**Product**
Myoelectric prosthetic hands, delivered as a pair: one small left and one large right.

**Who needs it and why**
- People who have lost a hand below the elbow and have a forearm socket.
- We are a start-up. Fitting clinics need both sizes and both sides to put our first units on users. Shapes may change after the first fittings.
- 60 pairs a year.

**What it must do**
- Fist, pinch, side grip and pointing, each finger moving on its own.
- Open hand to fist in under 2 s.
- Open at least 70 mm between the pads of thumb and index.
- Grip with 210 N, fingers against thumb, and 51 N, thumb against the side of the index.
- Lift 20 kg in the fist. At rest, bear 600 N on the hand, and on one curled finger 200 N (small hand) or 300 N (large).
- Keep its grip when power fails.
- Survive a knock on the back of the fingers and recover by itself.
- Be switched off by the wearer even if its controller hangs.

**Size and mass**
- Palm without thumb: at most 85 mm wide (small), 90 mm (large).
- Coupling's underside to fingertip: at most 175 mm and 185 mm.
- At most 1.25 kg a pair, couplings included.

**What it fits**
- Both sockets have a 45 mm wrist face. Their quick disconnect grips a ring 33 mm across and 6 mm high with 20 flutes.
- The socket holds an 11.1 V battery and two skin electrodes. One four-pole coaxial contact, 12 mm across and rated 8 A, carries power and signals.
- The wearer turns the wrist with the other hand. It then holds against 1.5 N m.

**Environment and service**
- IP54, -25 to +50 °C.
- A clinic can replace one finger with hand tools.

## Design

## What the loads ask

One curled finger sets the strength. With its drive link at 50°, a load hung from the tip along the forearm has a lever of about 41 mm, if the curled finger is taken as one stiff piece. The large hand's 300 N then asks 300 × 0.0407 = 12.2 N m at rest; the small hand's 200 N asks 8.1. The thumb meets the index 57 mm from its joint, so 210 N asks 12.0 N m. One drive sized for 12.2 N m is used at all ten places in a pair; it doesn't yet cover a load on the very tip, where the linkage asks more.

Moving loads are smaller. A fist with 20 kg puts 49 N on each finger, or 2.0 N m at the same lever and about 3.3 at the very tip, through the linkage.

## Decisions

**1. Two palms, one set of fingers.** Scaling every piece would double the number of drives to prove. Both hands share fingers, drives, thumb, wrist and board. Only frame, board bracket, shells, cover and gaiter are each hand's own. Three fingertip lengths (28, 30 and 34 mm) fit the fingers to each hand.

**2. Finger motors stand in the palm.** A motor inside the finger would keep the palm free, but the gearmotor is 41 mm long and the first segment only 32 mm between joints. Four 13 mm motors stand under the knuckles at a pitch of 17 to 19 mm. A 10 mm motor for the thumb's swing lies across the foot of the frame. The thumb has one rigid segment, which is long enough to hold its own 13 mm motor.

**3. A worm holds the grip.** Spur gears waste less power but need a brake in each finger. A single-start worm of module 0.7 and 8.4 mm pitch diameter has a lead angle of atan(0.7/8.4) = 4.8°. It holds if flank friction exceeds tan 4.8° × cos 25° = 0.076. Greased flanks may give only about 0.08, so friction at the worm's shoulders and in the gearhead is welcome margin.

The 100:1 gearhead and 24-tooth wheel make 2,400:1. At 27,000 rpm the link turns at 68°/s and covers its 96° in 1.4 s. At the 1.3 A limit the motor gives 5.1 mN m; × 2,400 × 0.75 × 0.34 = 3.1 N m, against the 2.0 to 3.3 that closing on 20 kg asks.

**4. One link bends both joints.** A second motor has no room, and a tendon stretches and needs a return. A rigid link, crossed with the proximal segment, turns the knuckle through 90° and the middle joint through 104°.

At 12.2 N m the wheel's pin pushes the link with 12.2/0.0057 = 2,140 N. I estimate 400 MPa in the fork's legs, too near the yield of aluminium 7075. The link is stainless 420 at 45 HRC, with 2.4 mm legs and 2 mm fillets into the shank.

**5. The wheel can only push the link shut.** A fixed joint would send a knock from behind into the teeth. Here the link leaves the pin and the finger folds. A spring in the fingertip, acting with 7 to 11 N through a ball and strut, opens it again.

**6. Hard teeth.** The teeth carry 12.2/0.0084 = 1,452 N. If one tooth takes it all, I estimate 800 MPa at its root, beyond bronze. The five wheels for fingers and thumb flexion are 420 at 48 HRC, on bronze bushes. The lightly loaded swing wheel stays bronze.

**7. The thumb's housing is its beam.** The thumb swings through 90° and flexes through 60° (small) or 68° (large). Its aluminium tube stands 0.2 mm clear of the motor, and two cheeks are screwed to the gear block, so the grip doesn't bend the motor's case. Only the gearhead's threaded nose is loaded, by the worm's thrust.

**8. A wrist that clicks.** The toothed ring stays locked in the socket and the hand turns on a bronze nut. Four sprung balls drop into 30 dimples, 12° apart. Seated, 4 × 23 N × 13.2 mm on 45° flanks gives 1.2 N m, and friction at balls and seal adds to that. A friction wrist would change its hold with wear and wet.

**9. Keep water from motors, not from joints.** A skin over the fingers would resist every movement. Finger joints stay open, on bronze and stainless steel. The rubber cover, pleated thumb gaiter, foam collars at the knuckles and O-rings at worms and wrist protect the palm. Grease fills the worm rooms.

**10. Supply and switching.** Five motors at 1.3 A and one at 0.37 A draw 6.9 A, inside the contact's 8 A. The board lies behind the motors with its sockets facing the open back. The power button works the main switch through its own latch, so it cuts the drives whatever the controller does. The thumb's lead passes a grommet near the swing axis, with slack inside the gaiter. No wires run in the fingers.

## Making 60 pairs

- **Aluminium 7075:** frame, knuckle blocks, proximal segments and thumb pieces are milled; platform and wrist rim are turned, then milled. No tooling stands in the way of a change.
- **Stainless 420:** links and wheels are milled, worms, link axles and toothed ring turned, then hardened. Link and wheel bores are ground. Seats too small to grind keep 0.1 mm of play.
- **Bronze:** bushes and wrist nut are turned, the swing wheel is milled, and the thrust washer is laser-cut.
- **Stainless 303:** knuckle screws and middle axles are turned, struts milled.
- **Sheet and wire:** foam collars and aluminium side plates are laser-cut, springs coiled.
- **PA12:** shells, brackets and fingertip cores are printed, which allows the slanted spring bores and the undercut seal grooves.
- **Rubber:** cover, gaiter and pads are moulded. Fingertip rubber is moulded onto its core at 140 °C, with a steel mandrel in the spring bore.
- **Bought:** gearmotors, contact, touch panel, button, connectors, balls, dowels, seals, shims and screws.

## Assembly and service

1. Fit bushes, grommet and swing drive to the frame, then the thumb carrier on its spigot, and the board bracket.
2. Build each finger on its knuckle block. Screw in the worm along its wheel, then add nose bush, a shim chosen for 0.03 to 0.08 mm of float, and gearmotor. Fix each block with two M2 screws.
3. Add platform, contact, rim, washer, springs, balls, toothed ring and nut.
4. Fit the palm shell, then the thumb.
5. Fit the board and plug in motors and wrist from the open back. Plug in panel and button while the back shell stands off on their looped leads, then close it and seal the two short seams above the cover with silicone.
6. Stretch on cover and gaiter; bond the side plate.

To replace a finger, roll off cover and gaiter, peel off the silicone, remove the back shell and unplug the motor. The two block screws come out through 4.2 mm holes in the palm shell.

## Check against the brief

| Target | Verdict |
|---|---|
| Separate fingers, four grips | Met: six drives |
| Fist under 2 s | Met: 1.4 s unloaded |
| Opening 70 mm | Met: about 80 mm between pads, index link at zero |
| 210 N opposed | Missed with nearly straight fingers: at a lever of about 110 mm, four give some 113 N. It needs a lever below 59 mm. The thumb's drive is sized to hold 210 N |
| 51 N sideways | Not shown: 3.1/0.057 = 54 N at peak current, but 7% is less than the efficiencies are sure to; to be measured, with a slower thumb gearhead if it falls short |
| 20 kg in the fist | Strength to hold it met: at most 3.3 of 12.2 N m; the worms' lock is to be tested. Closing against it at the very tips, which the brief doesn't ask, falls short: 3.3 against 3.1 N m at peak current, until the fingers get the stronger drives below |
| 600 N on the hand | Strength met if four curled fingers share it evenly: 150 N each, about 10 of 12.2 N m even at the very tips; the worms' lock is to be tested |
| 200/300 N on one finger | Not yet met on the extreme tip: sized for 12.2 N m, but a load there may ask about 20 (large) or 13 (small); to be tested once strengthened |
| Grip without power | To be tested with greased worms; if one creeps, it needs a smaller lead angle |
| Knock from behind | To be tested |
| Switch-off | To be tested: separate latch |
| Palm width | Met: about 76 and 80 mm, of 85 and 90 |
| Length | Met: under 157 and 165 mm, of 175 and 185 |
| 1.25 kg a pair | Budget 1,090 g; I estimate about 1,130 g; to be weighed |
| 45 mm face, ring, contact | Met as drawn: 45 mm seat, ring 33 × 6 mm with 20 flutes, 12 mm contact |
| Wrist 1.5 N m | Missed before friction: 1.2 N m; to be tested with stiffer springs |
| IP54, -25 to +50 °C | To be tested |
| Finger replacement | To be tested: screws and plug are within reach, but the foam collar must squeeze past the palm shell |

**Weak spots still open**
- 300 N on the very tip may leave a set of about 0.01 mm at the frame's knuckle notches; the frame must be thickened there before release.
- The finger spring has a fatigue margin of only about 1.2.
- Steel wheels on chromed steel worms depend on their grease, and need a wear test.

## Fingers and wrist still too weak

The model that follows has none of these three changes. The first two hold up its release; the springs can be swapped before the first fitting.

- **Fingertip load:** 300 N on the very tip may ask about 20 N m through the linkage, which cuts the link eye's margin to about 1.2; a break would drop the load. Link eye and wheel teeth must be strengthened for 20 N m, which may widen the knuckles.
- **Opposed grip:** each finger needs 210/4 × 0.110 = 5.8 N m, not 3.1. A slower gearhead alone would stretch the fist to 2.6 s, so motor and gearhead must be chosen anew, at some cost in room and current. With a 2 s fist each finger draws 1.3 × 5.8/3.1 × 1.4/2 = 1.7 A, so the contact's 8 A suffice only if the thumb's motors rest while the four fingers tighten.
- **Wrist:** detent springs of 29 N seated give 4 × 29 × 13.2 mm = 1.5 N m without friction; their wire stress must be worked out.

design.py (build123d, millimetres) builds the pieces and their assembly, and ends with product, the parts list, where each made piece names the folder of its shop programs. Its other words: bodies: what moves as one, the first standing still; joins: how the copies of a body hold; joints: a tree, each at 0 in the pose drawn; loops: pins that close a linkage; couples: gears, screws, belts and cables; followers: pushed along until they touch; springs: their two ends; cables: drawn only; order: each copy with the way it comes from, and how far; show: about six seconds of the product at work; stands: false if it is held, hung or bolted down; mounted: what a wall, door or bench holds; slings: cloth or cord fast to two bodies; bends: pressed aside as the other moves; part_of: the larger machine; carries: the load of its use; yearly: how many are made in a year; spec: the ratings, loads, sizes and flows of such a product; drives: what moves each axis; tools: tool points with their payload. Part 1 of 3:

FILE: design.py
"""A pair of myoelectric hands, a small left and a large right one, standing on their wrist couplings."""
import math
from collections import namedtuple
from functools import cache

from build123d import *


# ---------------------------------------------------------------- the two hands
# Everything is laid out for the small left hand: x toward the little finger, y toward the back, z up.
# The large hand is wider, its palm stands higher over the wrist, and it is mirrored.
Hand = namedtuple("Hand", "name side wide lift swing opens tips x y turn")
LEFT = Hand("left", 1, 1, 0, 50, -48, ("medium", "long", "medium", "short"), 0, 0, 0)
RIGHT = Hand("right", -1, 78 / 73.7, 8, 34, -56, ("medium", "long", "long", "medium"), -67.4, -77, 111.5)
HANDS = (LEFT, RIGHT)
FINGERS = ("index", "middle", "ring", "little")
KNUCKLES = [(-19.6, 5, 90.2, -3), (-2.6, 4.4, 90, 0.3), (14.4, 2.5, 89, 3.4), (32.2, 0, 86.3, 8)]  # x, y, z, fan

# ---------------------------------------------------------------- skin of the palm
# z, thumb side, little-finger side, front, back, fullness of the front and of the back, skew of the back, droop of the section, share of the large hand's growth
PALM_ROWS = [
    (8.5, -24.3, 24.3, -24.3, 24.3, 2, 2, 0, 0, 0),
    (11.5, -25.6, 25.8, -24.3, 24.3, 2, 2, 0, 0, 0.4),
    (15.5, -28.4, 29, -24.2, 24.6, 2.1, 2, 0.02, 0, 0.8),
    (21, -31, 32.4, -23.6, 25.4, 2.3, 2.15, 0.05, 0, 1),
    (30, -32.6, 34.8, -21.8, 26.6, 2.6, 2.35, 0.1, 0, 1),
    (43, -33.6, 36.8, -19.6, 27.4, 2.9, 2.55, 0.14, 0, 1),
    (56, -34.2, 38.6, -18.2, 27.4, 3.1, 2.7, 0.16, 0.01, 1),
    (66, -33, 39.6, -16.6, 26.2, 3.3, 2.85, 0.17, 0.035, 1),
    (72, -31.8, 40.4, -14.8, 24.2, 3.6, 3.1, 0.17, 0.06, 1),
    (76.5, -30.4, 40.4, -12.6, 21.8, 3.9, 3.5, 0.16, 0.07, 1),
    (79, -29.2, 39.8, -10.4, 19.8, 4.2, 3.9, 0.15, 0.07, 1),
]
FRONT_SKEW = 0.5  # of the back's
COVER_WALL, COVER_STRETCH, SHELL_WALL = 1.25, 0.25, 1.5  # the cover is stretched over the shells
HEM_D, HEM_SUNK, HEM_GROOVE = 2.4, 0.6, 2  # its rolled upper edge, whose inner half is squeezed into a groove of the shells
FOOT_LIP, SHELL_BOTTOM = (22.1, 9.5), 9.35  # bore radius and top of its lower lip, which the shells squeeze onto the wrist's rim
PANEL_LIP, PLATE_FLOOR, SQUEEZE = (1.2, 0.8), 0.95, 0.1  # width and depth of its lip round the touch panel; it runs on under the side plate
COVER_EDGE = [(34, 59.5), (12, 63.3), (2, 66), (-5, 69), (-9, 73.5), (-12, 75.5), (-32, 76)]  # y, z of the cover's upper edge beside the little finger
COVER_EDGE_X, COVER_EDGE_RISE = 35, 0.09  # the edge rises toward the thumb
PAD_RISE, PAD_BORDER, RIB_R, RIB_SINK = 0.9, (2.2, 0.3), 1.5, 0.6  # the border: diameter, and height of its centre
PAD_OUTLINE = [(-25, 72), (-19, 74.5), (-9, 75.5), (3, 75.3), (14, 74.2), (28, 71), (34, 66), (34.4, 52), (32, 36.5), (26, 25.5), (15, 21), (6.5, 22), (4.3, 30), (3.8, 39.5), (0, 52), (-11.2, 63.4), (-23, 68.4)]  # x, z
PAD_RIBS = [  # start, middle and end
    [(-20, 69), (-18, 71), (-15, 73)], [(-15.2, 67.4), (-12.8, 70.3), (-9, 73.5)], [(-12, 65.2), (-8.3, 69.7), (-3, 74)], [(-8.2, 62.3), (-3.5, 68.5), (3.5, 73.5)],
    [(-4.9, 59.3), (2, 68), (11, 73)], [(-2, 56), (6.5, 66.5), (18.5, 71.5)], [(0.5, 52.5), (11, 64), (26, 69.5)], [(2.6, 48.6), (15, 61.5), (31.5, 66)],
    [(4, 45), (17, 57.5), (33, 62)], [(5, 40), (18, 53), (33, 57.5)], [(6, 35.5), (18.5, 48), (33, 52.5)], [(6.5, 30.5), (18.5, 43), (32, 47)],
    [(7.5, 25.5), (19, 37.5), (31, 42)], [(12, 23.5), (20.5, 32.5), (29.5, 36.5)], [(18, 23.5), (22.5, 28), (27.5, 31.5)],
]
SEAM_Y = 0.5  # where the two shells meet
SIDE_PLATE = (40, 12, 0.8)
SIDE_PLATE_AT, SIDE_PLATE_SUNK = (-0.9, 39.8), 1.3  # y, z; its seat under the skin
PANEL = [(-7, -17, 5), (7, -17, 5), (9, 17, 4), (-9, 17, 4)]  # corners and their radii
PANEL_AT, PANEL_THICK, PANEL_SUNK = (8, 43), 1.2, 2  # x, z
BUTTON, BUTTON_AT, BUTTON_SUNK = (6, 6, 2.5), (-23.5, 50), 3.75
FRONT_SCREWS, BACK_SCREWS = [(-6, 63), (23, 52), (0, 15.1)], [(-27.9, 59.5), (-13, 15.1), (13, 15.1)]  # x, z
BOSS_D, BOSS_FLOOR, SHELL_SCREW, ACCESS_D = 6.4, 2, 5, 4.2
PANEL_SLOT, PANEL_SLOT_Y, BUTTON_HOLE = (8, 3.4), 12, 4.4  # they pass the plugs
THENAR_TURN = 52  # the way the gaiter leaves the palm, from the side toward the front
THUMB_WINDOW = (30, 14, 44, 58, 11)  # width, bottom, top toward the back and toward the palm, corner radius
# corners of the gaiter's pleats: reach and height of the outer point, the same of the inner point, half width, fullness, share of the thumb's swing, wall
# The deep pleat in the web unfolds to the 33 mm that the wide open thumb needs there
GAITER_ROWS = [
    (-10, 10, -10, 64, 18.4, 2.6, 0, 2.6),
    (1.5, 10.2, -1.5, 62.2, 18.8, 2.6, 0, 2.6),
    (10.6, 11, 6.2, 60.8, 17.4, 2.6, -0.1, 1),
    (12.6, 22, 8.5, 44.5, 11, 2.3, 0.3, 0.9),
    (24, 18.4, 11.6, 54.1, 15.2, 2, 0.3, 0.9),
    (27.4, 26, 13.1, 54.8, 11.2, 2.4, 0.9, 0.9),
    (34.6, 27.4, 14, 55.1, 12.8, 2.4, 1, 0.9),
    (33, 35.6, 15, 55.6, 10.6, 2.5, 1, 0.9),
    (35.8, 41, 15.2, 57.1, 10.8, 2.5, 1, 1),
    (34.5, 44.5, 15.4, 58.1, 9.4, 2.7, 1, 1.2),
    (34, 52.2, 15.6, 60.3, 8.9, 2.7, 1, 1.3),
]
GAITER_SKIN, GAITER_BEND = 0.4, 2.6  # how far its outside lies beyond these lines, and how far from a corner its rounding starts
SWING_AT, FLEX_REACH, FLEX_Z = (-18, -11), 12.4, 38  # the thumb's two axes

# ---------------------------------------------------------------- skin of the thumb, about its flexion axis
# z, inner face, outer face, half width
THUMB_ROWS = [(7, 3.6, 21.2, 8.4), (25, 3.9, 20.9, 8.4), (40, 4, 20.6, 8.4), (54, 4.3, 20.3, 8.3), (59.5, 5.2, 18.4, 7.4), (63.5, 6.8, 15.9, 6.3), (66.2, 9.6, 14.4, 5.2), (67.4, 11.9, 13.8, 3.6)]
THUMB_FULLNESS = 2.7

# ---------------------------------------------------------------- finger, about its knuckle: y toward the back, z up
LINK_AT, MIDDLE_AT = (-7.2, -6.6), (-14.2, 29)  # the link's axle, the middle joint
PIN_AT = (-6, 25)  # the link's pin in the tip
TIP_LEAN = 25
# along the tip from the middle joint: u, palm face, back, half width
TIP_ROWS = [(-11, -3.9, 11.4, 6.3), (-4, -3.9, 12, 6.7), (2, -3.5, 12.1, 6.7), (7.5, -2, 11.8, 6.3), (12.5, -1.3, 10.9, 6.1), (18.5, -2.8, 9, 6.3), (23.5, -3.9, 6.7, 6.3), (27.2, -3, 4.4, 5.3), (29.3, -1.2, 2.6, 3.3), (30, 0.2, 1.3, 1.1)]
TIP_FULLNESS = (2.2, 2.8)  # of the back and of the palm face
TIPS = {"short": (28, 3), "medium": (30, 4), "long": (34, 5)}  # length, grooves
TIP_SEAM = [(-19.5, 34.5), (-15.2, 36.6), (-12.6, 40), (-13.2, 43.5)]  # where the rubber begins
TIP_TONGUE, TIP_TONGUE_Y = [(-6, 36.5), (0, 31.4, 3), (6, 36.5)], -16  # x, z: on the palm face it runs down to a point
TIP_NAIL = [(18, 5.6), (23.5, 5.3), (27, 5.2)]  # u, v: the seam runs on to the nail's bed
NAIL_RIM = [(27, 0), (26.7, 1.8), (25.8, 3.3), (24.5, 4.4), (22.8, 5.2), (20.8, 5.7), (18.4, 5.9), (15.6, 5.4), (13.4, 3.4), (12.6, 0)]  # u, half width
NAIL_END_V, NAIL_SLOPE = 4.6, 0.09  # the rim lies in one plane, which rises toward the joint
NAIL_ROOT, NAIL_BED = (21.5, -1), (0.5, 1.25)  # u, v of the point to which the bed tapers, and the size of its foot and its top beside the rim's
TIP_RUBBER, TIP_GROOVE_PITCH, TIP_NAIL_GROOVE = 1.2, 2.4, (27.5, 4.3)
TIP_HEEL = [(3, 27.2), (-1.7, 26.8), (-2.3, 23.3), (-4.8, 21.1), (-8.4, 21.4), (-16.6, 26.3), (-17.9, 29), (-24, 36)]
TIP_EAR_ROOM = [(3, 27.3), (-4.3, 28), (-8.2, 29.9), (-11.6, 32.2), ((-14.4, 33.1), (-17.1, 31.9)), (-26, 24), (-15, 14), (3, 14)]
TIP_LINK_ROOM = [(0, 18), (-1.6, 26.9), (-4.6, 29), (-12.3, 32.9), (-13.2, 31.7), MIDDLE_AT, (-14.2, 26.2), ((-16.2, 27), (-17, 29)), (-17.7, 30.6), (-19, 31), (-24, 18)]
TIP_HALF, TIP_SLOT_HALF = 5.1, 2.15
TIP_EYE_R = 3.7  # a full eye round the middle axle's bush, between the ears of the proximal segment
BACK_CENTRE, BACK_R, BACK_ROUND, BACK_WALL = (-16.3, 4.6), 26.2, 3.8, 1.8  # the curved back of the proximal segment
PROXIMAL_HALF, CHANNEL_HALF, EAR_HALF = 7, 5.3, 7.4
PROXIMAL_OUTLINE = [(3.9, -2.6), (7.5, 3.6), (12, 7.6), (12, 26), (2.4, 25.2), (-0.6, 23.4), ((-2.4, 23.4), (-4, 24.4)), (-5.2, 25.7), (-8.6, 28.1), (-11.7, 31.6), ((-16.6, 31.7), (-16.6, 26.3)), (-9.9, 20.5), ((-3.5, 13.8), (-1.9, 4.8)), (-3.7, 2.9), ((-3, -3.6), (3.9, -2.6))]
EAR_FACET = [(-6, -6), (8, -6), (8, 3.2), ((3, 4.5), (-2, 4.5)), (-6, 4.5)]
WINDOW_R, WINDOW_ARC, WINDOW_WIDTH = 21, (11, 38), 2.8  # the slot in each side, on an arc about the back's centre
WINDOW_BEVEL_ARC, WINDOW_BEVEL_WIDTH = (8, 38), 5
LINK_HALF, FORK_HALF, FORK_SLOT_HALF, FORK_TOP, FORK_FILLET, FORK_SLOT_END = 1.9, 4, 1.6, 3.8, 2, -0.8
LINK_EAR_R = 4.3
LINK_UPPER = [(-3, -1.7), (-3.3, 2.4, 6), ((-2.1, 13), (-2, 19)), (-2.6, 25), ((-5.5, 27.5), (-8.2, 25.3)), (-8.2, 22), (-9.1, 21.2), (-9.7, 20.5), (-9.7, 19.9), ((-7.3, 17.6), (-9, 14.2)), (-11.6, 13.2), (-11.5, 12.5), (-10.6, 9, 6), (-11.1, 3), (-11.1, -2)]
PAD_BODY, PAD_BODY_HALF = [(-5.2, 1.6), (-2.8, 4.8), (-2, 12), (-3.2, 16.6), (-5.6, 16.4), (-8.2, 13.6), (-10.4, 12.2), (-11.6, 4)], 4.8
PAD_FACE, PAD_FACE_HALF = [(-6, 1.2), (-12.4, -0.1, 2), (-14.6, 2.6, 3), (-15.1, 8, 6), (-14, 11.8, 1.6), (-10.6, 12, 1.5), (-7.4, 7), (-5.6, 4.2)], 5.1
PAD_BEADS = [(-14.2, 2.9), (-14.45, 4.7), (-14.6, 6.5), (-14.5, 8.3), (-14.1, 10.1)]
BLOCK_HALF, BLOCK_TOP, CHEEK_HALF, LINK_BOSS_R, BOSS_BEVEL = 6.8, 3.1, 5.2, 4.4, 0.9
STEP_Y, STEP_Z, WEB_HALF, WEB_FRONT, WEB_BOTTOM, BLOCK_BOTTOM = -3, -12.7, 3.1, -10.6, -19.2, -22  # the block's seat on the frame
MOUNT_X, MOUNT_Z, MOUNT_THICK = 5.1, -15.6, 3
POCKET_HALF, POCKET_Y, POCKET_Z = FORK_HALF + 0.1, -2.3, -11.2  # for the link's fork
DOG_NOTCH = (-1.1, -4.9, -1.4)  # floor, bottom and top of the room for the dog of an open finger
COLLAR_THICK, COLLAR_WALL, COLLAR_SQUEEZED = 1.5, 1.2, 0.8  # the seal round a block
KNUCKLE_SCREW_HEAD, KNUCKLE_SCREW_SLOT = (6.4, 0.9), (0.6, 0.5)
KNUCKLE_SCREW_SHOULDER, KNUCKLE_SCREW_LENGTH, KNUCKLE_SCREW_RELIEF, KNUCKLE_THREAD = 4.5, 2.7, 0.8, (2.5, 0.35)
LINK_AXLE, MIDDLE_AXLE = (4, 11.4, 2.5, BLOCK_HALF), (3, 12.2, 2, PROXIMAL_HALF)  # diameter, length, thread, half width over its screws
AXLE_THREAD = 1.9  # its depth at each end, in diameters
TIP_BUSH_D, TIP_BUSH_LENGTH, KNUCKLE_BUSH_D, LINK_BUSH_D, PIN_D = 4, 10.5, 5.5, 5, 2.5
PIN_BUSH_D, PIN_SCREW = 5, (2, 2)  # the bushes spread the pin's force over 27 mm2 of nylon: 5 to 7 MPa in a grip, 12 in a tight fist. The set screw's thread and length
# A spring in the fingertip pushes a ball, and the ball a strut that stands in a notch of the link. Ball, notch and pin run in PTFE grease.
# The strut stays 28 degrees short of dead centre, and opens the finger with 13 to 46 N mm; even with dry pivots that is over twice what the finger's weight asks
STRUT_AT, STRUT_LENGTH, STRUT_THICK, NOTCH_D = (-8.7, 22), 8.8, 3.6, 2
STRUT_BALL, SPRING_BORE, SPRING_AXIS = 5, 5.3, [(0, 5.2), (23, 2.3)]  # u, v where the bore passes the middle joint, and of its floor
Spring = namedtuple("Spring", "outer wire coils free")
FINGER_SPRING = Spring(5, 0.6, 20, 33)  # 7 N and 430 MPa open; 11 N, 690 MPa and 2.4 mm short of solid in a fist: a safety of 1.2 for millions of full strokes
PLAY, PRESS = 0.04, 0.02  # on diameter: a running fit, a press fit
HARD_PLAY = 0.1  # in the seats of hardened pieces that are too small to grind; a set screw holds the tip's pin, and retaining compound the wheel's
LINK_RANGE, SWING_RANGE, THUMB_SHUT = (-5.2, 91), (10, 100), 12  # over its range the link turns the knuckle through 90 degrees and the middle joint through 104

# ---------------------------------------------------------------- worm drives, about the wheel: y toward the worm, the motor along -z
# Single-start worms with a lead angle of 4.8 degrees hold the grip without current. Their rooms are packed with waterproof grease
# sector: the first and the last tooth, counted from the one that faces the worm; bush: outside and length of the nose bush; shim: its bore and outside; slot: its depth in the worm; backlash: before any plating
Drive = namedtuple("Drive", "module teeth sector worm_d thread_half shoulder bush shim slot nose motor_d motor_length gearhead backlash")
DRIVE_13 = Drive(0.7, 24, (-6, 1), 8.4, 3.7, -5, (10, 6), (5, 10), 2, 11, 13, 41, 100, 0.1)  # a 21 mm motor, a 17 mm gearhead and a 3 mm encoder
DRIVE_10 = Drive(0.6, 23, (-4, 4), 7.2, 3.2, -4.2, (8.5, 3.6), (4, 8), 1.5, 9, 10, 33, 81, 0.06)  # a 17 mm motor, a 13 mm gearhead and a 3 mm encoder
PRESSURE_ANGLE, ADDENDUM, DEDENDUM, MOTOR_RPM = 25, 0.8, 1, 27000  # stub teeth, in modules
# A worm pushes with its ground shoulders on its two bronze bushes: 17 MPa in a firm grip, 70 MPa under 12.2 N m
END_BUSH, END_BUSH_AT = (3, 6, 3), 4  # bore, outside, length
JOURNAL, WORM_SLOT, SLOT_RELIEF, BUSH_BEVEL = 4, 1.5, 4.6, 0.5  # the slotted end of the journal turns free in the nose bush's relief
NOSE_LENGTH, NOSE_PITCH, SEAT_LEAD_IN = 2.5, 0.5, 0.4
SHIM, END_FLOAT = 0.3, 0.05  # each drive is measured, and gets the shim of 0.1 to 0.5 that leaves it 0.03 to 0.08 of float
BUSH_SEAL, JOURNAL_SEAL, SEAL_Z, SEAL_GROOVE = (8, 1), (JOURNAL, 1), -7.8, (1.3, 0.8)  # bore and cord of the O-rings round and in a nose bush; width and depth of their grooves
# The wheels' gaps follow the worm's thread, so that the flanks bear across the face. The swing's wheel is of hard CuSn8.
# Those of fingers and thumb hold the hand's rated loads: they are hardened and brass-plated, turn on a bronze bush, and run on hard-chromed worms in MoS2 grease
RIM_HALF, RIM_R, WHEEL_HALF, WHEEL_SLOT_HALF, THROAT = 2.4, 5.6, 1.5, 2.5, 0.45
GAP_FLOOR = 0.44  # as wide as the thinnest disc cutter
WHEEL_SLOT, WHEEL_WELL, WELL_SLOPE = (8.7, -4), (-2.6, 4.4, 9.7), (-4.9, 5)  # floor and lower end; front, back and depth; the ends of the slope between them
DOG_R, DOG_ANGLE, PIN_BOSS_R, THUMB_WHEEL_TURN = 5.7, 42, 2.3, 68
SWING_PIN_D, SWING_PIN_R, SWING_PIN_BOSS_R, SWING_Z = 3, 4.8, 2.6, 20

# ---------------------------------------------------------------- thumb
CARRIER_HALF, CARRIER_BACK_R, CARRIER_Z, CARRIER_SLOT, SPIGOT_D, SWING_PIN_DEPTH = FORK_HALF, 3.6, (22.45, 43), (6.2, 28.5), 4, 4.2
THUMB_BLOCK_FRONT, THUMB_BLOCK_END, THUMB_BLOCK_TOP, THUMB_POCKET = 4.5, -9.6, 11.6, (6.8, 6)
# The housing is the thumb's beam and stands 0.2 clear of the motor. 210 N at the grip bend it with 60 MPa and by 0.07, and shear each of its four screws with 300 MPa
THUMB_SCREWS, THUMB_SCREW = [(7, 9), (5.6, -0.6)], 4
THUMB_CHEEK, THUMB_CHEEK_X = [(3, -3.2, 2.5), (8.2, -3.2, 2.5), (11.5, 7), (11.5, THUMB_BLOCK_TOP), (THUMB_BLOCK_FRONT, THUMB_BLOCK_TOP, 2.5)], (BLOCK_HALF + 0.05, 8.5)
THUMB_LEAD_R, THUMB_BORE, THUMB_SOCKET = 7.15, 13.4, 2 * BLOCK_HALF + 0.2
# The lead leaves the motor's end into a chamber, where it turns to its groove however the motor has seated
LEAD_CHAMBER, LEAD_GROOVE_D, LEAD_GROOVES = (10.5, 58.5), 8, [(3.3, 55.7), (3.8, 55.4), (4.1, 16)]  # diameter and end; the grooves are bored in steps, each so far off the motor's axis and to this end
CUFF_AT, CUFF_TILT, CUFF_BEAD = (12.4, 16.2), 24, (1.4, 0.5)  # y, z and tilt of the groove for the gaiter's bead; its width and depth
THUMB_RUBBER, THUMB_BED_R, THUMB_PAD_EDGE = 0.9, 1.5, [(0, 22.5), (15.2, 22.5, 8.6), (15.2, 61.4, 3), (20, 66), (20, 70), (0, 70)]
THUMB_OVALS, THUMB_OVAL_RUN, THUMB_OVAL_Z, THUMB_RIDGE = (8, 5.4, 2.8), 20, 38, (0.8, 0.3)  # their widths, straight length and middle; width and height of a ridge
THUMB_DOT, THUMB_GRIP_Z = (10, 21), 57  # the last is where it meets the index finger
THUMB_GROOVES = [55.6, 58.2, 60.7, 63, 65]
SWING_BUSH = (5.5, 2.8, 7.5, 0.6)  # outside, length, flange, its thickness

# ---------------------------------------------------------------- frame and wrist
FRAME_FRONT, EAR_FRONT, FOOT_WIDE, FOOT_TOP, FOOT_NOSE, FOOT_STEP, FLANGE_HALF, FLANGE_TOP = -6.5, -1.5, 15.5, 25.8, 8, 5, 13.5, 17
LUG_R, LUGS = 4.4, ((14.2, 17), (43.7, 46.5))
FRAME_WINDOWS = [(2, 19, 33, 46), (2, 17, 51, 62), (-22, -11, 52, 62)]  # x, x, z, z
GROMMET_AT, GROMMET = (-8, 34.5), (10, 1.5, 13, 1.5, 7.6)  # x, z; its hole, wall, flange, the flange's height, and a bore that passes the plug
SWING_SLOT = [(7, -5.4), (6.1, -4.4), (4.9, -3.2)]  # half length and floor of its steps
FOOT_HOLES, BRACKET_HOLES = [(x, y) for x in (-13, 13) for y in (-8, 7)], [(-3.2, 8.6), (3.2, 8.6)]
RIM_D, SEAT_D, RIM_Z = 49, 45, (6.5, 8.5)
RIM_RISE, RIM_CHAMFER = 0.3, 0.3  # its underside rises from the seat to a broken edge
PLATFORM_D, PLATFORM_TOP, PILOT, RIM_SCREW_R = 43.4, 12, (18, 0.8), 18.6
LEAD_SLOT, PLUG_WINDOW, PLUG_WINDOW_Y = (8, -4), (16, 4.2), 16.3  # width and start of the wrist lead's slot; the window that passes its plug
RING_D, RING_TOP, RING_TEETH, FLUTE_D, FLUTE_FLOOR, FLUTE_ROUND = 33, 6, 20, 3.4, 1.6, 1.5
# The ring turns on a bronze nut, between its flange and a bronze washer. 30 N m of tilt put 1100 N on each, 55 MPa on their faces and 150 MPa in the flange
JOURNAL_D, NUT_FLANGE, NUT_THREAD, THREAD_RELIEF, NUT_HOLE_R, WASHER_D = 22, (28, 2.4), (18, 1), 1.5, 11.7, 32.6
NUT_SEAL, NUT_SEAL_Z, NUT_SEAL_GROOVE = (20, 1), 4.2, (1.3, 0.8)  # bore and cord; width and depth
DETENT_R, DETENT_ANGLES, DETENT_BALL, DIMPLES, DIMPLE_D, DETENT_LIFT = 13.2, (54, 126, 234, 306), 4, 30, 2.95, 0.6
DETENT_SPRING, DETENT_SPRING_LENGTH = Spring(4, 0.8, 5, 8.3), 7.25  # 23 N seated, 35 N and 770 MPa on a crest
O_RING, O_RING_GROOVE = (40, 1.5), (2, 1.1)  # bore and cord; width and depth
CONTACT_D, CONTACT_NOSE, CONTACT_Z = 12, 10, 1.4
BOARD_OUTLINE = [(-14.4, 0), (14.4, 0), (18, 7), (18, 45), (-18, 45), (-18, 7)]
BOARD_HOLES, BOARD_THICK = [(-11.8, 2.8), (11.8, 2.8), (-8, 41.5), (8, 41.5)], 0.8
BOARD_AT, BOARD_TURN = (-2.8, 17.7, 23), -5
BRACKET_FOOT, BRACKET_WALL, BRACKET_RAIL, BRACKET_BOSS = (7, 5.8, 2), 2.5, (4.6, 1.4, 5.2), (5.2, 4.4)  # half width, front, height; width, and depths under the board; diameter, length
# Each socket's name, half width, back, mouth and height, and its places on the board: the fingers', then the thumb's flexion and its swing
Socket = namedtuple("Socket", "what half back mouth height places")
SOCKETS = {
    "Motor": Socket("Molex Pico-EZmate, 5-way, 2 A", 3.95, 2, 2.6, 1.4, [(13.5, 12.5, 90), (13.5, 21.5, 90), (-13.5, 21.5, -90), (-13.5, 12.5, -90), (4.6, 15, 0), (-4.6, 15, 0)]),
    "Wrist": Socket("Molex Pico-Lock 1.5 mm, 8-way, 2.5 A a pin", 7.9, 2.8, 3.4, 2, [(0, 3.8, 0)]),
    "Panel": Socket("JST SH, 6-way, 1 A", 4, 1.7, 2.6, 2.9, [(0, 41.7, 180)]),
    "Button": Socket("JST SH, 2-way, 1 A", 2, 1.7, 2.6, 2.9, [(14.2, 41.7, 180)]),
}
SOCKET_WALL, PLUG_OUT = 0.45, 1.6
LEAD_D = 1.2  # a motor's five wires in their sleeve
DOWELS = {"Wheel pin": (PIN_D, 6), "Swing pin": (SWING_PIN_D, 8), "Tip pin": (PIN_D, 10), "Spigot": (SPIGOT_D, 32)}
PITCHES = {2: 0.4, 2.5: 0.45, 3: 0.5}
CSK_D = {2: 4.48, 2.5: 5.6}  # ISO 10642 heads


def eased(rows, count, by_length=True):
    """Rows at even steps on smooth curves through the given ones, which never overshoot them."""
    steps = [math.dist(a[:5], b[:5]) if by_length else 1 for a, b in zip(rows, rows[1:])]
    rates = [[(v - u) / h for u, v in zip(a, b)] for a, b, h in zip(rows, rows[1:], steps)]
    slopes = [rates[0], *([2 * p * q / (p + q) if p * q > 0 else 0 for p, q in zip(a, b)] for a, b in zip(rates, rates[1:])), rates[-1]]
    out = []
    for i in range(count):
        s, k = i * sum(steps) / (count - 1), 0
        while k < len(steps) - 1 and s > steps[k]:
            s, k = s - steps[k], k + 1
        t, h = s / steps[k], steps[k]
        out.append([(1 + 2 * t) * (1 - t) ** 2 * a + t * (1 - t) ** 2 * h * p + t * t * (3 - 2 * t) * b + t * t * (t - 1) * h * q for a, b, p, q in zip(rows[k], rows[k + 1], slopes[k], slopes[k + 1])])
    return out


def round_square(count, fullness, other=None):
    """Points round a unit section; fullness 2 is a circle, 4 nearly square, and other holds for the second half."""
    for k in range(count):
        c, s = math.cos(math.tau * k / count), math.sin(math.tau * k / count)
        n = other if other and s < 0 else fullness
        r = (abs(c) ** n + abs(s) ** n) ** (-1 / n)
        yield r * c, r * s


def loop(points):
    return Wire([Edge.make_spline(points, periodic=True, parameters=list(range(len(points) + 1)))])


def oval(centre, first, second, *fullness):
    """A closed section about centre, with the half axes first and second."""
    return loop([Vector(centre) + Vector(first) * a + Vector(second) * b for a, b in round_square(20, *fullness)])


def grown(rows, by, columns):
    """The rows with the named columns (index: way) moved outward by a wall's thickness, more where they slope."""
    out = []
    for k, row in enumerate(rows):
        a, b = rows[max(k - 1, 0)], rows[min(k + 1, len(rows) - 1)]
        out.append([v + columns.get(i, 0) * by * min(math.hypot(1, (b[i] - a[i]) / (b[0] - a[0])), 1.6) for i, v in enumerate(row)])
    return out


@cache
def palm_body(hand, grow=0.0, top=0.0, bottom=0.0):
    """The palm's skin, grown outward, and drawn out beyond its top and bottom."""
    rows = [(z + hand.lift * s, x0 * (1 + (hand.wide - 1) * s), x1 * (1 + (hand.wide - 1) * s), *rest) for z, x0, x1, *rest, s in PALM_ROWS]
    rows = grown(rows, grow, {1: -1, 2: 1, 3: -1, 4: 1})
    rows[0][0] -= bottom
    rows[-1][0] += top
    sections = []
    for z, x0, x1, y0, y1, front, back, skew, droop in eased(rows, 20):
        points = []
        for a, b in round_square(32, front, back):
            x = (x0 - x1) / 2 * a
            y = (y0 - y1) / 2 * b - x * skew * (1 + FRONT_SKEW - (1 - FRONT_SKEW) * b) / 2
            points.append(((x0 + x1) / 2 + x, (y0 + y1) / 2 + y, z - droop * (x + y)))
        sections.append(loop(points))
    return Solid.make_loft(sections)


def outward(turn):
    """The level direction that is turned so far from the thumb's side toward the front."""
    return Vector(-math.cos(math.radians(turn)), -math.sin(math.radians(turn)), 0)


def swing_axis(hand):
    return Vector(SWING_AT[0] * hand.wide, SWING_AT[1], hand.lift)


@cache
def gaiter_body(hand, inside=False):
    """The pleated elbow from the palm to the thumb, or the room inside it."""
    def ring(row, more=0.0, ahead=0.0):
        n0, z0, n1, z1, half, fullness, share, _ = row
        out = outward(THENAR_TURN + share * (hand.swing - THENAR_TURN))
        low, high = swing_axis(hand) + out * n0 + Vector(0, 0, z0 - hand.lift * max(17 - z0, 0) / 16), swing_axis(hand) + out * n1 + Vector(0, 0, z1)
        up, side = (high - low).normalized(), out.cross(Vector(0, 0, 1))
        return [(low + high) / 2 + up * a * ((high - low).length / 2 + more) + side * b * (half + more) + up.cross(side) * ahead for a, b in round_square(20, fullness)]

    def bend(k, s):
        for before, corner, after in zip(*rings[k - 1:k + 2]):
            reach, a, b = min(GAITER_BEND, 0.42 * (before - corner).length, 0.42 * (after - corner).length), (before - corner).normalized(), (after - corner).normalized()
            yield corner + (a * (1 - s) ** 2 + b * s * s) * reach / ((1 - s) ** 2 + s * (1 - s) * (a - b).length + s * s)

    def section(k, s):
        here = list(bend(k, s))
        return loop([p + (after - before).cross(q - p).normalized() * offsets[k] for before, p, after, q in zip([here[-1], *here], here, [*here[1:], here[0]], bend(k, s + 0.001))])

    rings, offsets = [ring(row) for row in GAITER_ROWS], [GAITER_SKIN - row[-1] * inside for row in GAITER_ROWS]
    root, cuff = (loop(ring(GAITER_ROWS[k], offsets[k], way * 0.5 * inside)) for k, way in ((0, -1), (-1, 1)))
    bends = [[root], *([section(k, s / 4) for s in range(5)] for k in range(1, len(rings) - 1)), [cuff]]
    flanks = [[a[-1], b[0]] for a, b in zip(bends, bends[1:])]
    return Solid(Shell([Face(root), *(Shell.make_loft(sections).face() for sections in (*bends[1:-1], *flanks)), Face(cuff)])).fix()


@cache
def thumb_body(wall=0.0):
    rows = grown(THUMB_ROWS[:-2] if wall else THUMB_ROWS, -wall, {1: -1, 2: 1, 3: 1})
    return Solid.make_loft([oval((0, (y0 + y1) / 2, z), (0, (y1 - y0) / 2, 0), (half, 0, 0), THUMB_FULLNESS) for z, y0, y1, half in eased(rows, 22)])


TIP_PLANE = Plane((0, *MIDDLE_AT), x_dir=(1, 0, 0), z_dir=(0, -math.sin(math.radians(TIP_LEAN)), math.cos(math.radians(TIP_LEAN))))


def along_tip(size, u):
    """Where a place of the medium tip lies along a longer or shorter one."""
    return u if u < 2 else u + (TIPS[size][0] - TIPS["medium"][0]) * min((u - 2) / 20, 1)


def tip_rows(size):
    return [(along_tip(size, u), *rest) for u, *rest in TIP_ROWS]


@cache
def tip_body(size, wall=0.0):
    rows = grown(tip_rows(size)[:-2] if wall else tip_rows(size), -wall, {1: -1, 2: 1, 3: 1})
    return Solid.make_loft([TIP_PLANE * oval((0, (v0 + v1) / 2, u), (half, 0, 0), (0, (v1 - v0) / 2, 0), *TIP_FULLNESS) for u, v0, v1, half in eased(rows, 22)])


# ---------------------------------------------------------------- small helpers
def profile(points):
    """A face through points: (u, v) is a corner, (u, v, r) a rounded one, ((u, v), (u, v)) an arc through the first to the second."""
    edges, at = [], points[0][:2]
    for p in [*points[1:], points[0]]:
        if isinstance(p[0], tuple):
            edges.append(Edge.make_three_point_arc(at, *p))
            at = p[1]
        elif math.dist(at, p[:2]) > 1e-6:
            edges.append(Edge.make_line(at, p[:2]))
            at = p[:2]
    face = Face(Wire(edges))
    for u, v, r in (p for p in points if len(p) == 3):
        face = face.fillet_2d(r, [face.vertices().sort_by_distance((u, v, 0))[0]])
    return face if face.normal_at().Z > 0 else -face


def polar(r, angle, about=(0, 0)):
    return about[0] + r * math.cos(math.radians(angle)), about[1] + r * math.sin(math.radians(angle))


def box(x0, x1, y0, y1, z0, z1):
    return Solid.make_box(abs(x1 - x0), abs(y1 - y0), abs(z1 - z0), Plane((min(x0, x1), min(y0, y1), min(z0, z1))))


def rod(d, at, along, length):
    return Solid.make_cylinder(d / 2, length, Plane(at, z_dir=along))


def hole(d, at, along, depth):
    add(rod(d, at, along, depth), mode=Mode.SUBTRACT)


def countersink(d, at, along):
    add(Solid.make_cone(d / 2 + 0.2, 0.2, d / 2, Plane(Vector(at) - Vector(along) * 0.2, z_dir=along)), mode=Mode.SUBTRACT)


def tapped(d, at, along, screw):
    """A blind thread for a screw that goes in so far."""
    hole(d, at, along, screw + 1.5 * PITCHES[d])
    hole(d - PITCHES[d], at, along, screw + 3 * PITCHES[d])


def cord(points, d, axis, run=12):
    """A round bead through the points, which lie in a ring about this direction; each of its faces spans a run of them."""
    sections = []
    for before, point, after in zip([points[-1], *points], points, [*points[1:], points[0]]):
        side = (after - before).cross(Vector(axis)).normalized()
        up = side.cross(after - before).normalized()
        sections.append(loop([point + (side * a + up * b) * d / 2 for a, b in round_square(8, 2)]))
    sections.append(sections[0])
    return Solid(Shell([Shell.make_loft(sections[k:k + run + 1]).face() for k in range(0, len(points), run)])).fix()


def turned(points):
    """The body of revolution about z with this half section (r, z)."""
    return Solid.revolve(Plane.XZ * profile(points), 360, Axis.Z)


def across(face, x0, x1):
    """A side view (y, z) drawn out along x."""
    return Solid.extrude(Plane.YZ.offset(x0) * face, (x1 - x0, 0, 0))


def handed(hand, shape):
    """The shape for this hand: the right one's is mirrored."""
    return shape if hand.side > 0 else shape.mirror(Plane.YZ)


def spot(hand, x, z):
    """Where a place (x, z) of the small palm lies on this one; what is at the wrist stays."""
    return (x * hand.wide, z + hand.lift) if z > FLANGE_TOP else (x, z)


def knuckle(hand, k):
    x, y, z, fan = KNUCKLES[k]
    return Pos(x * hand.wide, y, z + hand.lift) * Rot(0, fan, 0)


def centre_distance(drive):
    return (drive.module * drive.teeth + drive.worm_d) / 2


def nose_bush_end(drive):
    return drive.shoulder - drive.bush[1]


def motor_face(drive):
    """Where the gearhead's shoulder bears."""
    return nose_bush_end(drive) - SHIM - NOSE_LENGTH


def ball_seat(ball, spring):
    """How far a ball's centre stands from the end of its spring."""
    return math.sqrt(ball**2 - (spring.outer - 2 * spring.wire) ** 2) / 2


WORM_Y = LINK_AT[0] + centre_distance(DRIVE_13)
SWING_WORM_Y = SWING_AT[1] + centre_distance(DRIVE_10)
THUMB_PIN_AT = polar(DOG_R, -DOG_ANGLE - THUMB_WHEEL_TURN)
THUMB_THREAD = THUMB_SCREW - THUMB_CHEEK_X[1] + BLOCK_HALF
THUMB_BORE_END = DRIVE_13.motor_length - motor_face(DRIVE_13) + 0.4
SWING_MIDDLE = sum(SWING_RANGE) / 2
SWING_PIN_AT = polar(SWING_PIN_R, 90 + SWING_MIDDLE)
RIM_HOLES = [polar(RIM_SCREW_R, 45 + 90 * k) for k in range(4)]
DETENTS = [polar(DETENT_R, angle) for angle in DETENT_ANGLES]
BALL_Z = RING_TOP - DIMPLE_D / 2 + DETENT_BALL / math.sqrt(2)
DETENT_SEAT = BALL_Z + ball_seat(DETENT_BALL, DETENT_SPRING)
DETENT_FLOOR, DETENT_BORE = DETENT_SEAT + DETENT_SPRING_LENGTH, DETENT_BALL + 0.1


# ---------------------------------------------------------------- worm drives
def worm_steps(drive):
    """The bores of a worm's housing from the motor's side: diameter, and the z where each ends."""
    thread = motor_face(drive) + NOSE_LENGTH + NOSE_PITCH
    return [(drive.nose, thread), (drive.nose - NOSE_PITCH, thread + 2 * NOSE_PITCH), (drive.bush[0], END_BUSH_AT), (END_BUSH[1], END_BUSH_AT + END_BUSH[2])]


def worm_room(drive):
    (thread, z0), (core, z1), (seat, z2), (end, z3) = ((d / 2, z) for d, z in worm_steps(drive))
    lead_in = [(core, z1), (seat, z1 + SEAT_LEAD_IN)] * (core > seat)
    return Pos(0, centre_distance(drive)) * turned([(0, motor_face(drive)), (thread, motor_face(drive)), (thread, z0), (core, z0), *lead_in, (seat, z2), (end, z2), (end, z3), (0, z3)])


def wheel_room():
    """The slot in which a finger's or the thumb's wheel reaches its worm, the well for its teeth, and the slope between the two."""
    (floor, end), (front, back, depth), half = WHEEL_SLOT, WHEEL_WELL, WHEEL_SLOT_HALF
    return [box(-half, half, -6, floor, end, 12), box(-half, half, front, back, -depth, 0), Rot(45, 0, 0) * box(-half, half, *WELL_SLOPE, -depth, 0)]


def worm_groove(drive):
    """The worm's groove: its root radius and its width there."""
    return drive.worm_d / 2 - DEDENDUM * drive.module, (math.pi / 2 - 2 * DEDENDUM * math.tan(math.radians(PRESSURE_ANGLE))) * drive.module


def worm_outline(drive):
    """The worm's half section from the motor's end."""
    tip, collar, end = drive.worm_d / 2 + ADDENDUM * drive.module, worm_groove(drive)[0] - 0.05, nose_bush_end(drive) + END_FLOAT
    big, small, neck, top = (JOURNAL - PLAY / 2) / 2, (END_BUSH[0] - PLAY / 2) / 2, END_BUSH_AT - END_FLOAT, END_BUSH_AT + END_BUSH[2] - 0.3
    return [(0, end), (big - 0.2, end), (big, end + 0.2), (big, drive.shoulder), (collar, drive.shoulder), (collar, -drive.thread_half), (tip - 0.5, -drive.thread_half), (tip, 0.5 - drive.thread_half),
            (tip, drive.thread_half - 0.5), (tip - 0.5, drive.thread_half), (collar, drive.thread_half), (collar, neck), (small, neck), (small, top - 0.2), (small - 0.2, top), (0, top)]


def worm(drive):
    lead, (root, floor) = math.pi * drive.module, worm_groove(drive)
    out, flare = root + 2 * drive.module, 2 * drive.module * math.tan(math.radians(PRESSURE_ANGLE))
    section = Plane.XZ * profile([(root, -floor / 2), (out, -floor / 2 - flare), (out, floor / 2 + flare), (root, floor / 2)])
    turn = Solid.sweep(section, Wire([Edge.make_helix(lead, lead, root)]), is_frenet=True)
    with BuildPart() as part:
        add(turned(worm_outline(drive)).rotate(Axis.Z, 90))
        for k in range(-3, 3):
            add(Pos(0, 0, k * lead) * turn, mode=Mode.SUBTRACT)
        end = worm_outline(drive)[0][1]
        add(box(-3, 3, -WORM_SLOT / 2, WORM_SLOT / 2, end, end + drive.slot), mode=Mode.SUBTRACT)  # takes the gearhead's flatted shaft
    return part.part


def make_worm():
    return worm(DRIVE_13)


def make_swing_worm():
    return worm(DRIVE_10)


def tooth_angle(drive, k):
    return 360 * k / drive.teeth


def gap_angles(drive):
    return [tooth_angle(drive, k + 0.5) for k in range(drive.sector[0] - 1, drive.sector[1] + 1)]


def wheel_radius(drive):
    """Over the teeth in the middle of the throat."""
    return drive.module * (drive.teeth / 2 + ADDENDUM)


def wheel_holes(drive):
    """The diameters of a wheel's bore, which in a steel wheel takes a bush, and of its pin's hole."""
    return (LINK_BUSH_D, PIN_D + HARD_PLAY) if drive is DRIVE_13 else (SPIGOT_D + PLAY, SWING_PIN_D - PRESS)

def tooth_gap(drive):
    """What the worm's thread, deepened by the root's clearance, sweeps out of its wheel as the two roll together."""
    m, r, centre, slope = drive.module, drive.module * drive.teeth / 2, centre_distance(drive), math.tan(math.radians(PRESSURE_ANGLE))

    def thread_at(x, z, way):
        """How far along the worm a flank lies, at a place of the wheel's plane z."""
        return way * ((math.pi * m / 2 + drive.backlash) / 2 + (drive.worm_d / 2 - math.hypot(centre - x, z)) * slope) + m / 2 * math.atan2(z, centre - x)

    def flank_at(x, z, way):
        """The point of the wheel which this place of the flank touches, when its normal passes the pitch point."""
        y = (r - x) * 0.002 / (thread_at(x + 0.001, z, way) - thread_at(x - 0.001, z, way))
        return Vector(x, y, z).rotate(Axis.Z, math.degrees((thread_at(x, z, way) - y) / r))

    sections = []
    for z in (k * (RIM_HALF + 0.1) / 2 for k in range(-2, 3)):
        crest, root = (centre - math.sqrt((drive.worm_d / 2 + share * m) ** 2 - z * z) for share in (ADDENDUM, DEDENDUM))
        top = wheel_radius(drive) + THROAT * (z / RIM_HALF) ** 2
        middle = math.degrees((thread_at(root, z, 1) + thread_at(root, z, -1)) / 2 / r)
        low, high = ([Vector(root, way * GAP_FLOOR / 2, z).rotate(Axis.Z, middle), *(flank_at(crest + (top - crest) * k / 4, z, way) for k in range(5))] for way in (-1, 1))
        sections.append(Wire([Edge.make_line(high[0], low[0]), Edge.make_spline(low), Edge.make_line(low[-1], high[-1]), Edge.make_spline(high[::-1])]))
    return Solid.make_loft(sections)


def wheel_blank(drive):
    """A sector with its bore and its pin's hole; where a fork takes it, the hub is thinner than the toothed rim."""
    tip, root = wheel_radius(drive) + THROAT, drive.module * (drive.teeth / 2 - DEDENDUM) - 0.2
    (a, *_, b), (bore, pin_hole) = gap_angles(drive), wheel_holes(drive)
    arc = lambda r, start, end: [polar(r, start), (polar(r, (start + end) / 2), polar(r, end))]
    teeth = [polar(root, a), *arc(tip, a, b)]
    if drive is DRIVE_13:
        pin, half = polar(DOG_R, DOG_ANGLE), WHEEL_HALF
        back = [polar(PIN_BOSS_R, 55, pin), (polar(PIN_BOSS_R, 85, pin), polar(PIN_BOSS_R, 112, pin)), *arc(LINK_EAR_R, 112, 225), polar(RIM_R, a + 2)]
    else:
        pin, half = SWING_PIN_AT, RIM_HALF
        back = [polar(root, b + 4), polar(SWING_PIN_BOSS_R, 100, pin), (polar(SWING_PIN_BOSS_R, 150, pin), polar(SWING_PIN_BOSS_R, 205, pin)), polar(CARRIER_BACK_R, 220)]
    with BuildPart() as part:
        with BuildSketch():
            add(profile([*teeth, *back]))
        extrude(amount=half, both=True)
        if half < RIM_HALF:
            with BuildSketch():
                add(profile([*teeth, polar(root, b), *arc(RIM_R, b - 9, a + 2)]))
            extrude(amount=RIM_HALF, both=True)
        Hole(bore / 2)
        with Locations(pin):
            Hole(pin_hole / 2)
    return part.part


def throated_wheel(drive):
    throat, out = wheel_radius(drive), wheel_radius(drive) + THROAT * ((RIM_HALF + 0.1) / RIM_HALF) ** 2
    with BuildPart() as part:
        add(wheel_blank(drive))
        with BuildSketch(Plane.XZ):
            add(profile([(out, -RIM_HALF - 0.1), ((throat, 0), (out, RIM_HALF + 0.1))]))
        revolve(mode=Mode.SUBTRACT)
        gap = tooth_gap(drive)
        add([gap.rotate(Axis.Z, angle) for angle in gap_angles(drive)], mode=Mode.SUBTRACT)
    return part.part


def make_worm_wheel():
    return throated_wheel(DRIVE_13)


def make_swing_wheel():
    return throated_wheel(DRIVE_10)


def slot_top(drive):
    return nose_bush_end(drive) + END_FLOAT + drive.slot


def nose_bush_outline(drive):
    """It slides into its seat, and the gearhead's nose backs it through the shim."""
    bore, r, top, end, relief = JOURNAL / 2, (drive.bush[0] - PLAY) / 2, drive.shoulder, nose_bush_end(drive), slot_top(drive) + 0.1
    return [(bore + 0.2, top), (r - BUSH_BEVEL, top), (r, top - BUSH_BEVEL), (r, end), (SLOT_RELIEF / 2, end), (SLOT_RELIEF / 2, relief), (bore, relief), (bore, top - 0.2)]


def seal_roots():
    """The radii of the grooves' floors, round and in the nose bush of a finger or a thumb."""
    return DRIVE_13.bush[0] / 2 - SEAL_GROOVE[1], JOURNAL / 2 + SEAL_GROOVE[1]


def nose_bush(drive):
    with BuildPart() as part:
        with BuildSketch(Plane.XZ):
            add(profile(nose_bush_outline(drive)))
            if drive is DRIVE_13:
                for root, way in zip(seal_roots(), (1, -1)):
                    with Locations((root + way * SEAL_GROOVE[1], SEAL_Z)):
                        Rectangle(2 * SEAL_GROOVE[1], SEAL_GROOVE[0], mode=Mode.SUBTRACT)
        revolve()
    return part.part


def make_end_bush():
    return plain_bush(*END_BUSH)


def make_nose_bush():
    return nose_bush(DRIVE_13)


def make_swing_nose_bush():
    return nose_bush(DRIVE_10)


# ---------------------------------------------------------------- fingers
def axle_holes(at, axle):
    """The reamed hole of a tapped axle, countersunk for its two screws."""
    d, _, thread, half = axle
    hole(d + PRESS, (-half, *at), (1, 0, 0), 2 * half)
    for way in (-1, 1):
        countersink(CSK_D[thread], (way * half, *at), (-way, 0, 0))


def boss_bevel(way):
    """The bevel round the boss of the link's axle, which runs out under the knuckle."""
    x, r, depth, end = way * (BLOCK_HALF + 0.1), LINK_BOSS_R + 0.1, BOSS_BEVEL + 0.2, 45
    section = Pos(0, *LINK_AT) * profile([(x, -r - depth), (x - way * depth, -r), (x, depth - r)])
    run_out = Solid.make_cone(depth + 0.1, 0, depth + 0.1, Plane((x + way * 0.1, *polar(r + 0.02, end, LINK_AT)), z_dir=(-way, 0, 0)))
    return [Solid.revolve(section, 180 - end, Axis((0, *LINK_AT), (-1, 0, 0))), Solid.extrude(section, (0, 0, POCKET_Z - LINK_AT[1])), run_out]


def make_knuckle_block():  # the wheel's well is closed toward the palm, and its rim backs the collar all round
    face = LINK_AT[1] + motor_face(DRIVE_13)
    with BuildPart() as part:
        with BuildSketch(Plane.YZ):
            add(profile([(-1.4, BLOCK_BOTTOM), (-1.4, face), (WORM_Y, face), (WORM_Y, -3), (-4, -3.6), polar(LINK_BOSS_R, 45, LINK_AT), (polar(LINK_BOSS_R, 120, LINK_AT), polar(LINK_BOSS_R, 180, LINK_AT)),
                         (LINK_AT[0] - LINK_BOSS_R, -9.6), (WEB_FRONT, -10.8), (WEB_FRONT, WEB_BOTTOM), (STEP_Y, BLOCK_BOTTOM)]))
        extrude(amount=BLOCK_HALF, both=True)
        add(Pos(0, WORM_Y) * turned([(0, face), (BLOCK_HALF, face), (BLOCK_HALF, -3), ((5.7, 1), (2.8, BLOCK_TOP)), (0, BLOCK_TOP)]))  # the dome over the worm
        with BuildSketch(Plane.YZ):
            add(profile([(WORM_Y, -4), (WORM_Y, 0), (2.6, BLOCK_TOP), (0, BLOCK_TOP), (polar(BLOCK_TOP, 140), polar(BLOCK_TOP, 180)), (-3.5, -1.2), (-5.8, -2.6), (-5.8, -4)]))
        extrude(amount=CHEEK_HALF, both=True)
        for way in (-1, 1):
            ear_room = profile([(3.8, -3.25), (9.8, 4), (-5, 4), (-5, 0), ((-1.7, -4.7), (3.8, -3.25))])
            add(across(ear_room, way * CHEEK_HALF, way * 8), mode=Mode.SUBTRACT)
            add(box(way * WEB_HALF, way * 8, -13, STEP_Y, BLOCK_BOTTOM, STEP_Z), mode=Mode.SUBTRACT)
            add(boss_bevel(way), mode=Mode.SUBTRACT)
            hole(3.2, (way * WEB_HALF, STEP_Y - 1.1, STEP_Z - 1.1), (way, 0, 0), 6)  # clears the frame's edge
            tapped(2, (way * MOUNT_X, STEP_Y, MOUNT_Z), (0, 1, 0), 3)
        add([box(-POCKET_HALF, POCKET_HALF, -13, POCKET_Y, POCKET_Z, 5), box(-POCKET_HALF, POCKET_HALF, -13, *DOG_NOTCH)], mode=Mode.SUBTRACT)
        add([Pos(0, *LINK_AT) * room for room in (*wheel_room(), worm_room(DRIVE_13))], mode=Mode.SUBTRACT)
        axle_holes(LINK_AT, LINK_AXLE)
        hole(KNUCKLE_THREAD[0], (-CHEEK_HALF, 0, 0), (1, 0, 0), 2 * CHEEK_HALF)
    return part.part


def window_outline(arc, width):
    ends = [polar(WINDOW_R, a, BACK_CENTRE) for a in arc]
    side = lambda way, a: polar(WINDOW_R + way * width / 2, a, BACK_CENTRE)
    return profile([side(1, arc[0]), (side(1, sum(arc) / 2), side(1, arc[1])), (polar(width / 2, arc[1] + 90, ends[1]), side(-1, arc[1])), (side(-1, sum(arc) / 2), side(-1, arc[0])), (polar(width / 2, arc[0] - 90, ends[0]), side(1, arc[0]))])


def make_proximal_segment():
    with BuildPart() as part:
        with BuildSketch(Plane.YZ):
            add(profile(PROXIMAL_OUTLINE))
        extrude(amount=PROXIMAL_HALF, both=True)
        with BuildSketch(Plane.XY.offset(BACK_CENTRE[1]), mode=Mode.PRIVATE) as back:  # what lies beyond the rounded back
            half, crest = PROXIMAL_HALF + 0.01, BACK_CENTRE[0] + BACK_R
            add(profile([(-9, 0), (-9, 25), (9, 25), (9, 0), (half, 0), (half, crest, BACK_ROUND), (-half, crest, BACK_ROUND), (-half, 0)]))
        pivot = Axis((0, *BACK_CENTRE), (1, 0, 0))
        revolve(back.sketch.face().rotate(pivot, -20), pivot, 80, mode=Mode.SUBTRACT)
        with BuildSketch(Plane.YZ):
            add(profile(PROXIMAL_OUTLINE) & profile(EAR_FACET) & Face(Wire.make_circle(BACK_R - BACK_ROUND - 0.2)).moved(Pos(BACK_CENTRE)))
        extrude(amount=EAR_HALF, both=True)
        with BuildSketch(Plane.YZ):  # the channel
            with Locations(BACK_CENTRE):
                Circle(BACK_R - BACK_WALL)
            with Locations(MIDDLE_AT):
                Circle(9)
        extrude(amount=CHANNEL_HALF, both=True, mode=Mode.SUBTRACT)
        for way in (-1, 1):
            sections = [(Plane.YZ.offset(way * x) * window_outline(*size)).outer_wire() for x, size in ((CHANNEL_HALF + 0.5, (WINDOW_ARC, WINDOW_WIDTH)), (PROXIMAL_HALF + 0.1, (WINDOW_BEVEL_ARC, WINDOW_BEVEL_WIDTH)))]
            add(Solid.make_loft(sections, ruled=True), mode=Mode.SUBTRACT)
            hole(KNUCKLE_SCREW_HEAD[0] + 0.2, (way * EAR_HALF, 0, 0), (-way, 0, 0), KNUCKLE_SCREW_HEAD[1])
        add(across(window_outline(WINDOW_ARC, WINDOW_WIDTH), -CHANNEL_HALF - 0.5, CHANNEL_HALF + 0.5), mode=Mode.SUBTRACT)
        hole(KNUCKLE_BUSH_D, (-EAR_HALF, 0, 0), (1, 0, 0), 2 * EAR_HALF)
        axle_holes(MIDDLE_AT, MIDDLE_AXLE)
    return part.part


def link_outline():
    """The link from the side, with the seat of the wheel's dog in its neck and the strut's notch under its head."""
    dog = polar(DOG_R, DOG_ANGLE, LINK_AT)
    seats = [Face(Wire.make_circle(d / 2)).moved(Pos(at)) for d, at in ((PIN_D, dog), (NOTCH_D, STRUT_AT))]
    return (profile([polar(LINK_EAR_R, 175, LINK_AT), (polar(LINK_EAR_R, -60, LINK_AT), polar(LINK_EAR_R, DOG_ANGLE + 6, LINK_AT)), polar(0.4, DOG_ANGLE + 90, dog), *LINK_UPPER]) - seats).face()


def link_widths():
    """The link from the front, drawn out toward the back: its fork, and the fillets up to its shank."""
    right = [(FORK_HALF, -15), (FORK_HALF, FORK_TOP), (LINK_HALF, FORK_TOP, FORK_FILLET), (LINK_HALF, 30)]
    return Solid.extrude(Plane.XZ.offset(15) * profile([*right, *((-x, *rest) for x, *rest in right[::-1])]), (0, 23, 0))


def make_link():
    with BuildPart() as part:
        with BuildSketch(Plane.YZ):
            add(link_outline())
        extrude(amount=FORK_HALF + 1, both=True)
        add(link_widths(), mode=Mode.INTERSECT)
        add(box(-FORK_SLOT_HALF, FORK_SLOT_HALF, -15, 0, -15, FORK_SLOT_END), mode=Mode.SUBTRACT)
        hole(2 * FORK_SLOT_HALF, (0, -15, FORK_SLOT_END), (0, 1, 0), 15)
        hole(LINK_BUSH_D, (-FORK_HALF, *LINK_AT), (1, 0, 0), 2 * FORK_HALF)
        hole(PIN_D + HARD_PLAY, (-LINK_HALF, *PIN_AT), (1, 0, 0), 2 * LINK_HALF)
        hole(PIN_SCREW[0], (0, *PIN_AT), (0, 1, 0), 6)
    return part.part


def finger_pad_body():
    with BuildPart() as part:
        with BuildSketch(Plane.YZ):
            add(profile(PAD_FACE))
        extrude(amount=PAD_FACE_HALF, both=True)
        fillet([edge for edge in part.edges().filter_by(Plane.YZ) if edge.center().Y < -9], 0.9)
        with BuildSketch(Plane.YZ):
            add(profile(PAD_BODY))
        extrude(amount=PAD_BODY_HALF, both=True)
        for at in PAD_BEADS:
            add(rod(1.5, (-4, *at), (1, 0, 0), 8))
        for way in (-1, 1):
            for k in range(3):
                with BuildSketch(Plane.YZ.offset(way * PAD_FACE_HALF)):
                    SlotArc(Edge.make_three_point_arc((-12.4 + 1.5 * k, 2.6), (-12.6 + 1.55 * k, 6 - 0.8 * k), (-11.8 + 1.4 * k, 9.6 - 1.7 * k)), 0.6)
                extrude(amount=-way * 0.3, mode=Mode.SUBTRACT)
    return part.part


def finger_pad_room():
    """What the link takes of the pad; it is open toward the back."""
    return (across(link_outline(), -9, 9) + box(-9, 9, -6.5, 9, -16, 31)) & link_widths()


def make_finger_pad():
    with BuildPart() as part:
        add(finger_pad_body())
        add(finger_pad_room(), mode=Mode.SUBTRACT)
    return part.part


def on_tip(size, u, v):
    """A place along the tip, in the finger's side view."""
    return polar(v, TIP_LEAN, polar(along_tip(size, u), TIP_LEAN + 90, MIDDLE_AT))


def nail_bed(size):
    """The nylon under the nail. Its flank stands square to the skin, so that nail and rubber both end in a blunt edge."""
    place = lambda u, x, v: TIP_PLANE.from_local_coords((x, v, u))
    rim = [(along_tip(size, u), half) for u, half in NAIL_RIM]
    rim = [place(u, x, NAIL_END_V + NAIL_SLOPE * (rim[0][0] - u)) for u, x in [*rim, *((u, -half) for u, half in rim[-2:0:-1])]]
    root = place(along_tip(size, NAIL_ROOT[0]), 0, NAIL_ROOT[1])
    return Solid.make_loft([loop([root + (point - root) * share for point in rim]) for share in NAIL_BED], ruled=True)


@cache
def tip_rubber_room(size):
    """All that is rubber if it lies within the tip's skin."""
    seam = [*TIP_SEAM, *(on_tip(size, *p) for p in TIP_NAIL)]
    rest = [seam[-1], on_tip(size, 28, 9), on_tip(size, 36, 9), on_tip(size, 36, -9), on_tip(size, 4, -9), seam[0]]
    face = Face(Wire([Edge.make_spline([Vector(p) for p in seam]), *(Edge.make_line(a, b) for a, b in zip(rest, rest[1:]))]))
    tongue = Solid.extrude(Plane.XZ.offset(-TIP_TONGUE_Y) * profile(TIP_TONGUE), (0, -5, 0))
    return across(face, -9, 9) + tongue - tip_body(size, TIP_RUBBER) - nail_bed(size)


def tip_dents(size):
    """The grooves across the fingertip, the hollow in each side with its dot, and the groove at the end of the nail."""
    rows = eased([row[:2] for row in tip_rows(size)], 200)
    dents = []
    for k in range(TIPS[size][1]):
        u = TIPS[size][0] - 7.5 - k * TIP_GROOVE_PITCH
        face = min(rows, key=lambda row: abs(row[0] - u))[1]
        dents.append(TIP_PLANE.location * rod(1, (-6, face + 0.15, u), (1, 0, 0), 12))
    hollow = Solid.revolve(Plane.XZ * profile([(0, -9.5), ((3.4, 0), (0, 9.5))]), 360, Axis.Z) - rod(1.2, (-2.9, 0, -1.2), (-1, 0, 0), 1)
    return dents + [TIP_PLANE.location * Pos(way * 8.9, 1.7, along_tip(size, 19)) * Rot(10, 0, -90 + way * 90) * hollow for way in (-1, 1)] + [TIP_PLANE.location * rod(0.8, (-6, TIP_NAIL_GROOVE[1], along_tip(size, TIP_NAIL_GROOVE[0])), (1, 0, 0), 12)]


def tip_rubber(size):
    with BuildPart() as part:
        add(tip_body(size) & tip_rubber_room(size))
        add(tip_dents(size), mode=Mode.SUBTRACT)
    return part.part
